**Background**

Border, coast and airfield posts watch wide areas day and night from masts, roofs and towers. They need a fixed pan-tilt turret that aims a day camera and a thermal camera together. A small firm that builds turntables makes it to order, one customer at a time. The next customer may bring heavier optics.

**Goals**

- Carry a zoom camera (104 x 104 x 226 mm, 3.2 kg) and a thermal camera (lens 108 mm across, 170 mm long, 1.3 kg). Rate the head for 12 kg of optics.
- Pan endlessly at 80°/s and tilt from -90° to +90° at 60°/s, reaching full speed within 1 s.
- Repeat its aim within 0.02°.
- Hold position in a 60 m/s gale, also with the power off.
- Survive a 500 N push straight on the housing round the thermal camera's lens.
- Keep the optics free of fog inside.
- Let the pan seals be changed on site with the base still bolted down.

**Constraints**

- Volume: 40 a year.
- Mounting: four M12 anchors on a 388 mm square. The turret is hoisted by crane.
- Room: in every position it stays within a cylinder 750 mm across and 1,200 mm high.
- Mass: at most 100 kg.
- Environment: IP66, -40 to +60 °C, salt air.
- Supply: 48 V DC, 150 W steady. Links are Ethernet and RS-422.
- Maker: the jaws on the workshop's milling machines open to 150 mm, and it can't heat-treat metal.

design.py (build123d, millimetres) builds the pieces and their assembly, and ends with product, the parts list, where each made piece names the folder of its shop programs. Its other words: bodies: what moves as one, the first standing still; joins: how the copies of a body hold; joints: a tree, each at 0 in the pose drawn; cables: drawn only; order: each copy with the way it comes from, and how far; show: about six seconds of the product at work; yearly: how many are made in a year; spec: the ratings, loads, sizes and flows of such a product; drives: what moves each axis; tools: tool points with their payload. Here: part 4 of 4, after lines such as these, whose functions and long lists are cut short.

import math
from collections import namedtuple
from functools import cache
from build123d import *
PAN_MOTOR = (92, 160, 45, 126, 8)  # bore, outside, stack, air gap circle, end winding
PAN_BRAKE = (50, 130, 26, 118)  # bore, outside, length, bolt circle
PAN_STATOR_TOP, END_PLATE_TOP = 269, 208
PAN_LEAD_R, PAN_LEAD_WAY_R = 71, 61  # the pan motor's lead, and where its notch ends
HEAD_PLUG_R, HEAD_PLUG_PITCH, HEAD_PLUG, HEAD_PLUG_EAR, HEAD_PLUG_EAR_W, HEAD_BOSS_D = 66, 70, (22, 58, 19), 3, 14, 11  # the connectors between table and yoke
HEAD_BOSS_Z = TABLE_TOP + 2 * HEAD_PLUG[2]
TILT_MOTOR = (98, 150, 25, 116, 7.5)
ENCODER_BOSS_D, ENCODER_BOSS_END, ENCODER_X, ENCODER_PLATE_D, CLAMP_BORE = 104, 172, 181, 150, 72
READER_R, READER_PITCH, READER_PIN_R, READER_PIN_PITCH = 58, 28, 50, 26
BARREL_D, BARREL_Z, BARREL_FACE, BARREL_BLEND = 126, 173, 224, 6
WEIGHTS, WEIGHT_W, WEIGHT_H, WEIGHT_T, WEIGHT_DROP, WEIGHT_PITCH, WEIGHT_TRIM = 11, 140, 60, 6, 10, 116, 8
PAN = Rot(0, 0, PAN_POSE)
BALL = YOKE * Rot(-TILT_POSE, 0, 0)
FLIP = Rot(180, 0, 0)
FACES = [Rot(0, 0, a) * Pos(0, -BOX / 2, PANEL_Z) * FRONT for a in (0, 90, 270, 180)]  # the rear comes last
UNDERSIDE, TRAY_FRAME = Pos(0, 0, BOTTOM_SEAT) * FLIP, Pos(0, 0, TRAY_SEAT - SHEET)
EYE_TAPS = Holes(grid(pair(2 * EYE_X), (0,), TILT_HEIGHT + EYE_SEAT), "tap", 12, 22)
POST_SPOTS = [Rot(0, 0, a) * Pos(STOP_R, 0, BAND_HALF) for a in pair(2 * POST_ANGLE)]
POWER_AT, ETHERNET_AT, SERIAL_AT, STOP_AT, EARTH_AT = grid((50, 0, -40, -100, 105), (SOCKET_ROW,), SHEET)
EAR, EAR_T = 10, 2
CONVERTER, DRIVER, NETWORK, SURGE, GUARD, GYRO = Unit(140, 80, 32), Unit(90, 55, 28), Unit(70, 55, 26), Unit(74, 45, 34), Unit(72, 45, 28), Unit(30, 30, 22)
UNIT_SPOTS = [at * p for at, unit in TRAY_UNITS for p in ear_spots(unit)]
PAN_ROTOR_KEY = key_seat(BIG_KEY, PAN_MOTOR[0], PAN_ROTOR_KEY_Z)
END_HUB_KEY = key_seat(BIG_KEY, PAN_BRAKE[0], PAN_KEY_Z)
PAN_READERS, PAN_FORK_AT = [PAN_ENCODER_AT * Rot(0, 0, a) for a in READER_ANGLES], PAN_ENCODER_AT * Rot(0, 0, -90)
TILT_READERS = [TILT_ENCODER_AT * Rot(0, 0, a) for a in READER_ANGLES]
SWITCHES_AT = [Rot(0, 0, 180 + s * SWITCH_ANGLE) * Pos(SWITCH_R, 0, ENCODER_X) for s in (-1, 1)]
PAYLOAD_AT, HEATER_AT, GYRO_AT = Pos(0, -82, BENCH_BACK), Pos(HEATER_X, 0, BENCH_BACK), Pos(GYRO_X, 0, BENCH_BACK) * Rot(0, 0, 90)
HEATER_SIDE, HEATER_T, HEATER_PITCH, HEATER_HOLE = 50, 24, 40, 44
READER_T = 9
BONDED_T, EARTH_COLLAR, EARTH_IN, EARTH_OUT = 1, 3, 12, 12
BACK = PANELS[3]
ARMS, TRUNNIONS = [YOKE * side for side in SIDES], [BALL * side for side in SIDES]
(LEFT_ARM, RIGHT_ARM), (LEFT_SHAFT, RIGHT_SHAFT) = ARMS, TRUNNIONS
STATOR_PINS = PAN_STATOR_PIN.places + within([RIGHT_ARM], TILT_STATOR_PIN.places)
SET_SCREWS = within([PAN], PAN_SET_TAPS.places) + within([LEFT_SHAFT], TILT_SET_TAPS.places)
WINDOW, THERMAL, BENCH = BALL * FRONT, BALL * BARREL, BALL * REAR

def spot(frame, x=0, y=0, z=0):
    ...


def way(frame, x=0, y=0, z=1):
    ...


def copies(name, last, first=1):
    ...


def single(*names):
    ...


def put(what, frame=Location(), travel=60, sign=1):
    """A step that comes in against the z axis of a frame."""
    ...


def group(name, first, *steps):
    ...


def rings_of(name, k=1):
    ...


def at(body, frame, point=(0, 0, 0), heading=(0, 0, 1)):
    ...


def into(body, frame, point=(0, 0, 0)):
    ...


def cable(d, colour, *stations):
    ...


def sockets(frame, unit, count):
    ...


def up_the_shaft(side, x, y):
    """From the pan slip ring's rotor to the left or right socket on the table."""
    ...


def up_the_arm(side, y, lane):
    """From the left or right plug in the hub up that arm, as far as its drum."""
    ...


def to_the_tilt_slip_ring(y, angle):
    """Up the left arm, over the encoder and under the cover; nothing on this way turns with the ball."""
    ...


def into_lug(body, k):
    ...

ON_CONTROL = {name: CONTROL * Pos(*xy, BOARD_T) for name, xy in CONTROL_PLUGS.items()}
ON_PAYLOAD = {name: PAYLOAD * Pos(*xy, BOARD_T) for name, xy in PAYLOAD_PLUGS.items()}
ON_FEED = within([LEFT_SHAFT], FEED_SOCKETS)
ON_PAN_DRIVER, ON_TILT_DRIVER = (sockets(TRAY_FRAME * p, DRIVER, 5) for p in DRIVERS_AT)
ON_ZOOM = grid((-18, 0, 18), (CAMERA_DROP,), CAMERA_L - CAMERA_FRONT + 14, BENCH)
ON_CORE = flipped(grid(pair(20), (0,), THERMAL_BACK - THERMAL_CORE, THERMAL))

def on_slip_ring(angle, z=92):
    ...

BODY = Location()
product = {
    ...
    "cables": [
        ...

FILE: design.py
        cable(4, "green", into("base", BACK * EARTH_AT, (0, 0, BONDED_T - EARTH_IN)), into("base", TRAY_FRAME * UNIT_SPOTS[11], (0, 0, EAR_T + 3))),
        cable(4, "green", at("base", TRAY_FRAME * UNIT_SPOTS[10], (0, 0, EAR_T + 3)), at("base", TRAY_FRAME * UNIT_SPOTS[10], (0, 0, 40)), into("base", on_slip_ring(141))),
        cable(7, "black", at("base", ON_PAN_DRIVER[3]), at("base", BODY, (52, 52, 112), (-1, 0.5, 0.5)), at("base", BODY, (-4, PAN_LEAD_R, 162)),
              at("base", BODY, (-4, PAN_LEAD_R, PAN_STATOR_TOP - PAN_MOTOR[2] - PAN_MOTOR[4]))),
        cable(4, "grey", at("base", ON_PAN_DRIVER[1]), at("base", BODY, (96, -8, 135), (0, 0.2, 1)), at("base", PAN_READERS[0], (READER_R + 7.7, 0, READER_T / 2), (-1, 0, 0))),
        cable(4, "grey", at("base", ON_PAN_DRIVER[0]), at("base", BODY, (10, -95, 115), (-1, -0.1, 0.1)), at("base", BODY, (-98, -30, 150), (0, 1, 0.3)),
              at("base", PAN_READERS[1], (READER_R + 7.7, 0, READER_T / 2), (-1, 0, 0))),
        cable(4, "white", at("base", ON_CONTROL["pan brake"]), at("base", BODY, (10, 72, 120), (0, 0.6, 1)), at("base", BODY, (6, 90, 165)), at("base", BODY, (6, PAN_BRAKE[1] / 2 - 0.3, 187), (0, -1, 0))),
        cable(7, "black", at("base", ON_TILT_DRIVER[3]), into("base", on_slip_ring(174))),
        cable(4, "grey", at("base", ON_TILT_DRIVER[0]), into("base", on_slip_ring(210))),
        cable(4, "grey", at("base", ON_TILT_DRIVER[1]), into("base", on_slip_ring(192))),
        cable(4, "white", at("base", ON_CONTROL["tilt brake"]), at("base", ON_CONTROL["tilt brake"], (2, 3, 28)), into("base", on_slip_ring(58, 72))),
        cable(5, "white", at("base", ON_CONTROL["slip ring"]), into("base", on_slip_ring(40))),
        cable(7, "black", *up_the_shaft(1, 4, -1)),
        cable(4, "white", *up_the_shaft(1, 5, 8)),
        cable(6, "grey", *up_the_shaft(0, -4, 0)),
        cable(5, "orange", *up_the_shaft(0, -3, 7)),
        cable(5, "blue", *up_the_shaft(0, -3, -7)),
        cable(4, "green", *up_the_shaft(0, -1, -12)),
        cable(4, "green", at("yoke", PAN, (HEAD_PLUG[0] / 2 - HEAD_PLUG_R, -18, HEAD_BOSS_Z - 7), (1, 0, 0)), into_lug("yoke", 1)),
        cable(7, "black", *up_the_arm(1, -4, -4), at("yoke", RIGHT_ARM, (98, -4, 177), (-1, 0, 0.7)), at("yoke", RIGHT_ARM, (TILT_MOTOR[1] / 2 - 3, -4, 191), (-1, 0, 0.2))),
        cable(4, "white", *up_the_arm(1, 8, 7), at("yoke", RIGHT_ARM, (94, 7, 180), (-1, 0, 0.8)), at("yoke", RIGHT_ARM, (70, 7, 200), (-1, 0, 0.8)), at("yoke", RIGHT_ARM, (46.5, 7, 212), (-1, 0, 0.1))),
        cable(4, "grey", *up_the_arm(0, 0, 0), at("yoke", LEFT_ARM, (READER_R + 7.7, 0, ENCODER_X + READER_T / 2), (-1, 0, 0))),
        cable(4, "grey", *up_the_arm(0, -16, -29), at("yoke", LEFT_ARM, (70, 44, 162), (-1, 0.8, 0)), at("yoke", LEFT_ARM, (0, 82, 163), (-1, 0, 0)),
              at("yoke", LEFT_ARM, (-86, 20, 182), (0, -1, 0.25)), at("yoke", LEFT_ARM * TILT_READERS[1], (READER_R + 7.7, 0, READER_T / 2), (-1, 0, 0))),
        *[cable(3, "grey", *up_the_arm(0, 24 * s, 36 * s), at("yoke", LEFT_ARM, (72, -48 * s, 172), (-1, -0.8 * s, 0.1)), at("yoke", LEFT_ARM, (30, -84 * s, 183), (-1, -0.3 * s, 0.1)),
                at("yoke", LEFT_ARM * SWITCHES_AT[s > 0], (13, 0, 5), (-1, 0, 0))) for s in (-1, 1)],
        cable(5, "orange", *to_the_tilt_slip_ring(8, -8)),
        cable(5, "blue", *to_the_tilt_slip_ring(-9, 14)),
        cable(4, "green", *to_the_tilt_slip_ring(16, -20)),
        cable(5, "orange", at("ball", ON_FEED[2]), at("ball", BALL, (-64, 38, 66), (0, 0.5, 1)), at("ball", BALL, (-58, 84, 130), (0.1, 1, 0)), at("ball", BALL, (-40, 134, 88), (0, 0, -1)),
              into("ball", ON_PAYLOAD["supply"])),
        cable(5, "blue", at("ball", ON_FEED[1]), at("ball", BALL, (-64, 20, 75), (0, 0.5, 1)), at("ball", BALL, (-50, 84, 134), (0.1, 1, 0)), at("ball", BALL, (-22, 146, 70), (0.1, 0, -1)), into("ball", ON_ZOOM[0])),
        cable(4, "green", at("ball", ON_FEED[0]), at("ball", BALL, (-70, 10, 70), (0, 0.3, 1)), at("ball", BALL, (-82, 56, 158), (0, 1, 0.1)), into_lug("ball", 2)),
        cable(4, "orange", at("ball", ON_PAYLOAD["zoom"]), at("ball", BALL, (-3, 132, 28), (0, 0, -1)), into("ball", ON_ZOOM[1])),
        cable(4, "orange", at("ball", ON_PAYLOAD["heater"]), at("ball", BALL, (48, 136, 34), (0.5, 0, -1)), into("ball", BENCH * HEATER_AT, (0, 0, HEATER_T))),
        cable(3, "grey", at("ball", ON_PAYLOAD["gyro"]), at("ball", BALL, (-58, 138, 52), (-0.4, 0, -1)), into("ball", sockets(BENCH * GYRO_AT, GYRO, 1)[0])),
        cable(4, "orange", at("ball", ON_PAYLOAD["thermal"]), at("ball", BALL, (-2, 126, 128)), at("ball", BALL, (-6, 70, 164), (0, -1, 0.15)), into("ball", ON_CORE[0])),
        cable(4, "black", at("ball", ON_CORE[1]), at("ball", BALL, (14, 80, 160), (0, 1, -0.3)), at("ball", BALL, (18, 144, 70), (0, 0, -1)), into("ball", ON_ZOOM[2])),
    ],
    # The pan unit is built and tried on the bench, takes the yoke, and goes into the neck whole. In service the yoke lifts off the table by its 12 screws, and the table off both pan seals.
    "order": [
        {"put": ["Base-1"]}, put("Earth lug-1", BACK), put("Earth screw-1", BACK),
        group("seal ring", "Lower seal ring-1", put("Seal ring O-ring-1", FLIP)),
        group("housing", "Pan housing-1", put("Neck O-ring-1", FLIP, 150), put("Stator pin-1", STATOR_PINS[0])),
        group("end hub", "End hub-1", put("Key-1", PAN * END_HUB_KEY)),
        group("end plate", "End plate-1", put("Sensor plate dowel-1", FLIP)),
        group("sensor plate", "Sensor plate-1", put(copies("Reader dowel", 4), FLIP)),
        group("table", "Pan table-1", put("Table O-ring-1"), put("Yoke dowel-1"), put(copies("Head socket", 2)), put(copies("Connector screw", 4))),
        group("yoke", "Yoke-1", put(copies("Head plug", 2) + ["Earth lug-2"], FLIP, 80), put(copies("Connector screw", 8, 5) + ["Earth screw-2"], FLIP, 80)),
        group("pan unit", "Pan shaft-1", put("Dowel-1"), put("Pan shaft O-ring-1"), put(rings_of("Pan bearing", 1), FLIP, 150), put(rings_of("Pan bearing", 2), FLIP, 130),
              put("Pan lock nut-1", FLIP, 100), put("Key-3", PAN * PAN_ROTOR_KEY), put("@housing", FLIP, 160), put("Pan shim-1"), put("@seal ring"), put(copies("Seal ring screw", 4)),
              put("Pan lip seal-1"), put("V-ring-1"), put("Pan rotor-1", FLIP, 90), put("@end hub", FLIP), put(copies("End hub screw", 6), FLIP, 100),
              put(single("Pan stator", "Pan windings"), FLIP, 150), put("@end plate", FLIP, 100), put(copies("End plate screw", 6), FLIP, 90),
              put(single("Pan brake body", "Pan brake disc"), FLIP, 80), put(copies("Pan brake screw", 4), FLIP, 80), put("@sensor plate", FLIP), put(copies("Sensor plate screw", 4), FLIP),
              put(["Encoder ring-1"] + copies("Encoder reader", 2), FLIP), put(copies("Reader screw", 4), FLIP), put("Small lock nut-1", FLIP), put("Slip ring fork-1", FLIP), put(copies("Fork screw", 2), FLIP),
              put(single("Slip ring body", "Slip ring rotor"), FLIP), *[put(f"Set screw-{k + 1}", SET_SCREWS[k], 130) for k in (0, 1)],
              put("@table"), put(copies("Table screw", 8)), put("@yoke"), put(copies("Yoke screw", 12), FLIP, 370)),
        put("@pan unit", travel=320), put(copies("Neck screw", 8), FLIP, 380),
        group("band", "Centre band-1", put("Dowel-2", LEFT_SHAFT), put("Dowel-3", RIGHT_SHAFT), put(copies("Dowel", 5, 4) + copies("Cover dowel", 2) + ["Earth lug-3"], BENCH, 120),
              put("Earth screw-3", BENCH, 120), put("Lens dowel-1", WINDOW)),
        group("feed-through", "Feed-through-1", put("Feed-through O-ring-1", LEFT_ARM)),
        group("left shaft", "Encoder shaft-1", put("Spigot O-ring-1", LEFT_ARM, sign=-1), put("@feed-through", LEFT_ARM, sign=-1), put(copies("Feed-through screw", 3), LEFT_ARM, sign=-1)),
        group("right shaft", "Motor shaft-1", put("Spigot O-ring-2", RIGHT_ARM, sign=-1)),
        group("left housing", "Encoder housing-1", put("Tilt lip seal-1", LEFT_ARM, sign=-1), put("Housing O-ring-1", LEFT_ARM, sign=-1)),
        group("right housing", "Motor housing-1", put("Tilt lip seal-2", RIGHT_ARM, sign=-1), put("Housing O-ring-2", RIGHT_ARM, sign=-1), put("Stator pin-2", STATOR_PINS[1])),
        group("encoder plate", "Encoder plate-1", put(copies("Reader dowel", 8, 5), LEFT_ARM)),
        group("tilt rotor", "Rotor hub-1", put("Tilt rotor-1", RIGHT_ARM)),
        put("@band", travel=380),
        put("@left shaft", LEFT_ARM, 130), put(copies("Shaft screw", 6), LEFT_ARM, 120), put("@left housing", LEFT_ARM, 100), put(copies("Housing screw", 8), LEFT_ARM, 90),
        put(rings_of("Locating bearing", 1), LEFT_ARM, 90), put(rings_of("Locating bearing", 2), LEFT_ARM, 70), put("Tilt lock nut-1", LEFT_ARM), put("Tilt shim-1", LEFT_ARM),
        put("@encoder plate", LEFT_ARM), put(copies("Encoder plate screw", 6), LEFT_ARM),
        put("@right shaft", RIGHT_ARM, 130), put(copies("Shaft screw", 12, 7), RIGHT_ARM, 120), put("@right housing", RIGHT_ARM, 110), put(copies("Housing screw", 16, 9), RIGHT_ARM, 100),
        put(rings_of("Floating bearing"), RIGHT_ARM, 100),
        *[{"put": [key], "path": [[5 * v for v in way(RIGHT_SHAFT, 1, 0, 0)], [80 * v for v in way(RIGHT_SHAFT)]]} for key in ("Key-2", "Brake key-1")],
        put("@tilt rotor", RIGHT_ARM, 80), put("Small lock nut-3", RIGHT_ARM), put(single("Tilt stator", "Tilt windings"), RIGHT_ARM, 80),
        put("Brake plate-1", RIGHT_ARM), put(copies("Brake plate screw", 8), RIGHT_ARM), put(single("Tilt brake body", "Tilt brake disc"), RIGHT_ARM), put(copies("Tilt brake screw", 3), RIGHT_ARM),
        put(["Encoder ring-2"] + copies("Encoder reader", 4, 3), LEFT_ARM), put(copies("Reader screw", 8, 5), LEFT_ARM), put(copies("Limit sensor", 2), LEFT_ARM), put(copies("Limit sensor screw", 4), LEFT_ARM),

        put("Stop arm-1", LEFT_ARM), put("Small lock nut-2", LEFT_ARM), put("Slip ring fork-2", LEFT_ARM), put(copies("Fork screw", 4, 3), LEFT_ARM),
        put(single("Tilt slip ring sleeve", "Tilt slip ring core"), LEFT_ARM, 130), *[put(f"Set screw-{k + 1}", SET_SCREWS[k], 250) for k in (2, 3)],
        *[step for k in (1, 2) for step in (group(f"stop {k}", f"Stop post-{k}", put(f"Buffer-{k}", RIGHT_ARM, 40, -1)), put(f"@stop {k}", RIGHT_ARM, 110))], put(copies("Stop post screw", 2), RIGHT_ARM, 120),
        group("left cover", "Tilt cover-1", put("Cover O-ring-1", LEFT_ARM, sign=-1)),
        group("right cover", "Tilt cover-2", put("Cover O-ring-2", RIGHT_ARM, sign=-1)),
        put("@left cover", LEFT_ARM), put(copies("Tilt cover screw", 8), LEFT_ARM), put("@right cover", RIGHT_ARM), put(copies("Tilt cover screw", 16, 9), RIGHT_ARM),
        group("window", "Window flange-1", put("Window O-ring-1", WINDOW, sign=-1), put("Window gasket-1", WINDOW), put("Window glass-1", WINDOW), put("Window gasket-2", WINDOW),
              put("Window retainer-1", WINDOW), put(copies("Retainer screw", 12), WINDOW)),
        put("@window", WINDOW), put(copies("Window screw", 16), WINDOW),
        {"group": "thermal camera", "steps": [{"put": single("Thermal camera", "Germanium lens")}, put("Lens O-ring-1", WINDOW)]},
        put("@thermal camera", WINDOW, 190), put("Thermal bezel-1", WINDOW), put(copies("Bezel screw", 6), WINDOW),
        group("shelf", "Camera shelf-1", put(copies("Dowel", 7, 6), BENCH), put(copies("Camera dowel", 2), BALL), put(single("Zoom camera", "Zoom lens"), BALL), put(copies("Camera screw", 4), BALL, sign=-1)),
        group("bench", "Optical bench-1", put(copies("Bench adjuster", 4), BENCH), put(copies("Adjuster lock nut", 4), BENCH),
              put("@shelf", WINDOW), put(copies("Shelf screw", 3), BENCH), put(copies("Board standoff", 8, 5), BENCH), put("Payload board-1", BENCH),
              put(copies("Board screw", 8, 5), BENCH), put("Fan heater-1", BENCH), put(copies("Heater screw", 4), BENCH), put("Gyro-1", BENCH), put(copies("Unit screw", 28, 25), BENCH)),
        put("@bench", BENCH, 330), put(copies("Bench screw", 4), BENCH, 120), *[put(plate, BENCH, 100) for plate in copies("Counterweight", WEIGHTS)], put(copies("Counterweight screw", 2), BENCH, 110),
        put("Rear O-ring-1", BENCH), put("Rear cover-1", BENCH), put(copies("Rear cover screw", 16), BENCH, 100), put(single("Fill valve", "Desiccant cartridge"), BENCH, 80),
        group("tray", "Electronics tray-1", put(single("Converter", "Network switch", "Surge protector", "Data line protector") + copies("Servo driver", 2)), put(copies("Unit screw", 24)),
              put(copies("Board standoff", 4)), put("Control board-1"), put(copies("Board screw", 4))),
        put("@tray", FLIP, 70), put(copies("Tray screw", 4), FLIP), put("Bottom gasket-1", FLIP), put("Bottom cover-1", FLIP), put(copies("Bottom screw", 12), FLIP),
        group("rear panel", "Rear panel-1", put(single("Power socket seal", "Stop switch seal", "Vent seal") + copies("Data socket seal", 2), BACK),
              put(single("Power socket", "Ethernet socket", "Serial socket", "Stop switch", "Breather vent"), BACK),
              put(single("Earth seal ring", "Earth seal lip"), BACK), put("Earth stud-1", BACK), put("Earth nut-2", BACK),
              put(single("Power socket nut", "Stop switch nut", "Vent nut", "Earth nut") + copies("Data socket nut", 2), BACK, sign=-1)),
        *[step for k, (cover, face) in enumerate(zip(copies("Panel", 3) + ["@rear panel"], FACES))
          for step in (put(f"Panel gasket-{k + 1}", face), put(cover, face), put(copies("Panel screw", 10 * k + 10, 10 * k + 1), face))],
        *[step for k, arm in enumerate(ARMS) for step in (put(f"Side cap-{k + 1}", arm, 130), put(copies("Side cap screw", 4 * k + 4, 4 * k + 1), arm))],
    ],
    "show": [
        {"move": {"pan": -50, "tilt": -12}, "seconds": 1},
        {"move": {"pan": 50, "tilt": -12}, "seconds": 1.5, "steady": True},
        {"move": {"pan": 20, "tilt": 80}, "seconds": 1.6},
        {"move": {"pan": 180, "tilt": 20}, "seconds": 2},
        {"move": {"pan": 360, "tilt": 0}, "seconds": 2.3},
    ],
    "spec": {"grams": 80000, "size": [480, 480, 980], "volts": 48, "watts": 150, "ip": 66, "hot": {"Fan heater-1": 55}, "mates": [["Base-1", "holes 388"]],
             # A gale of 60 m/s with a push on top of it; hoisting on two eyes with a jerk; each motor's peak; the relief valve's setting; the same push at the end stop.
             "loads": [{"on": "Centre band-1", "newtons": 500, "way": way(WINDOW, z=-1), "at": spot(THERMAL, 0, 0, BARREL_FACE)}, {"on": "Yoke-1", "newtons": 800, "way": [0, 0, 1], "at": spot(PAN * EYE_TAPS.places[0])},
                       {"joint": "pan", "newton_metres": 40}, {"joint": "tilt", "newton_metres": 25}, {"in": "Centre band-1", "bar": 0.07},
                       {"on": "Stop post-1", "newtons": 710, "way": way(RIGHT_SHAFT * POST_SPOTS[0], 0, -1, 0)}]},
}
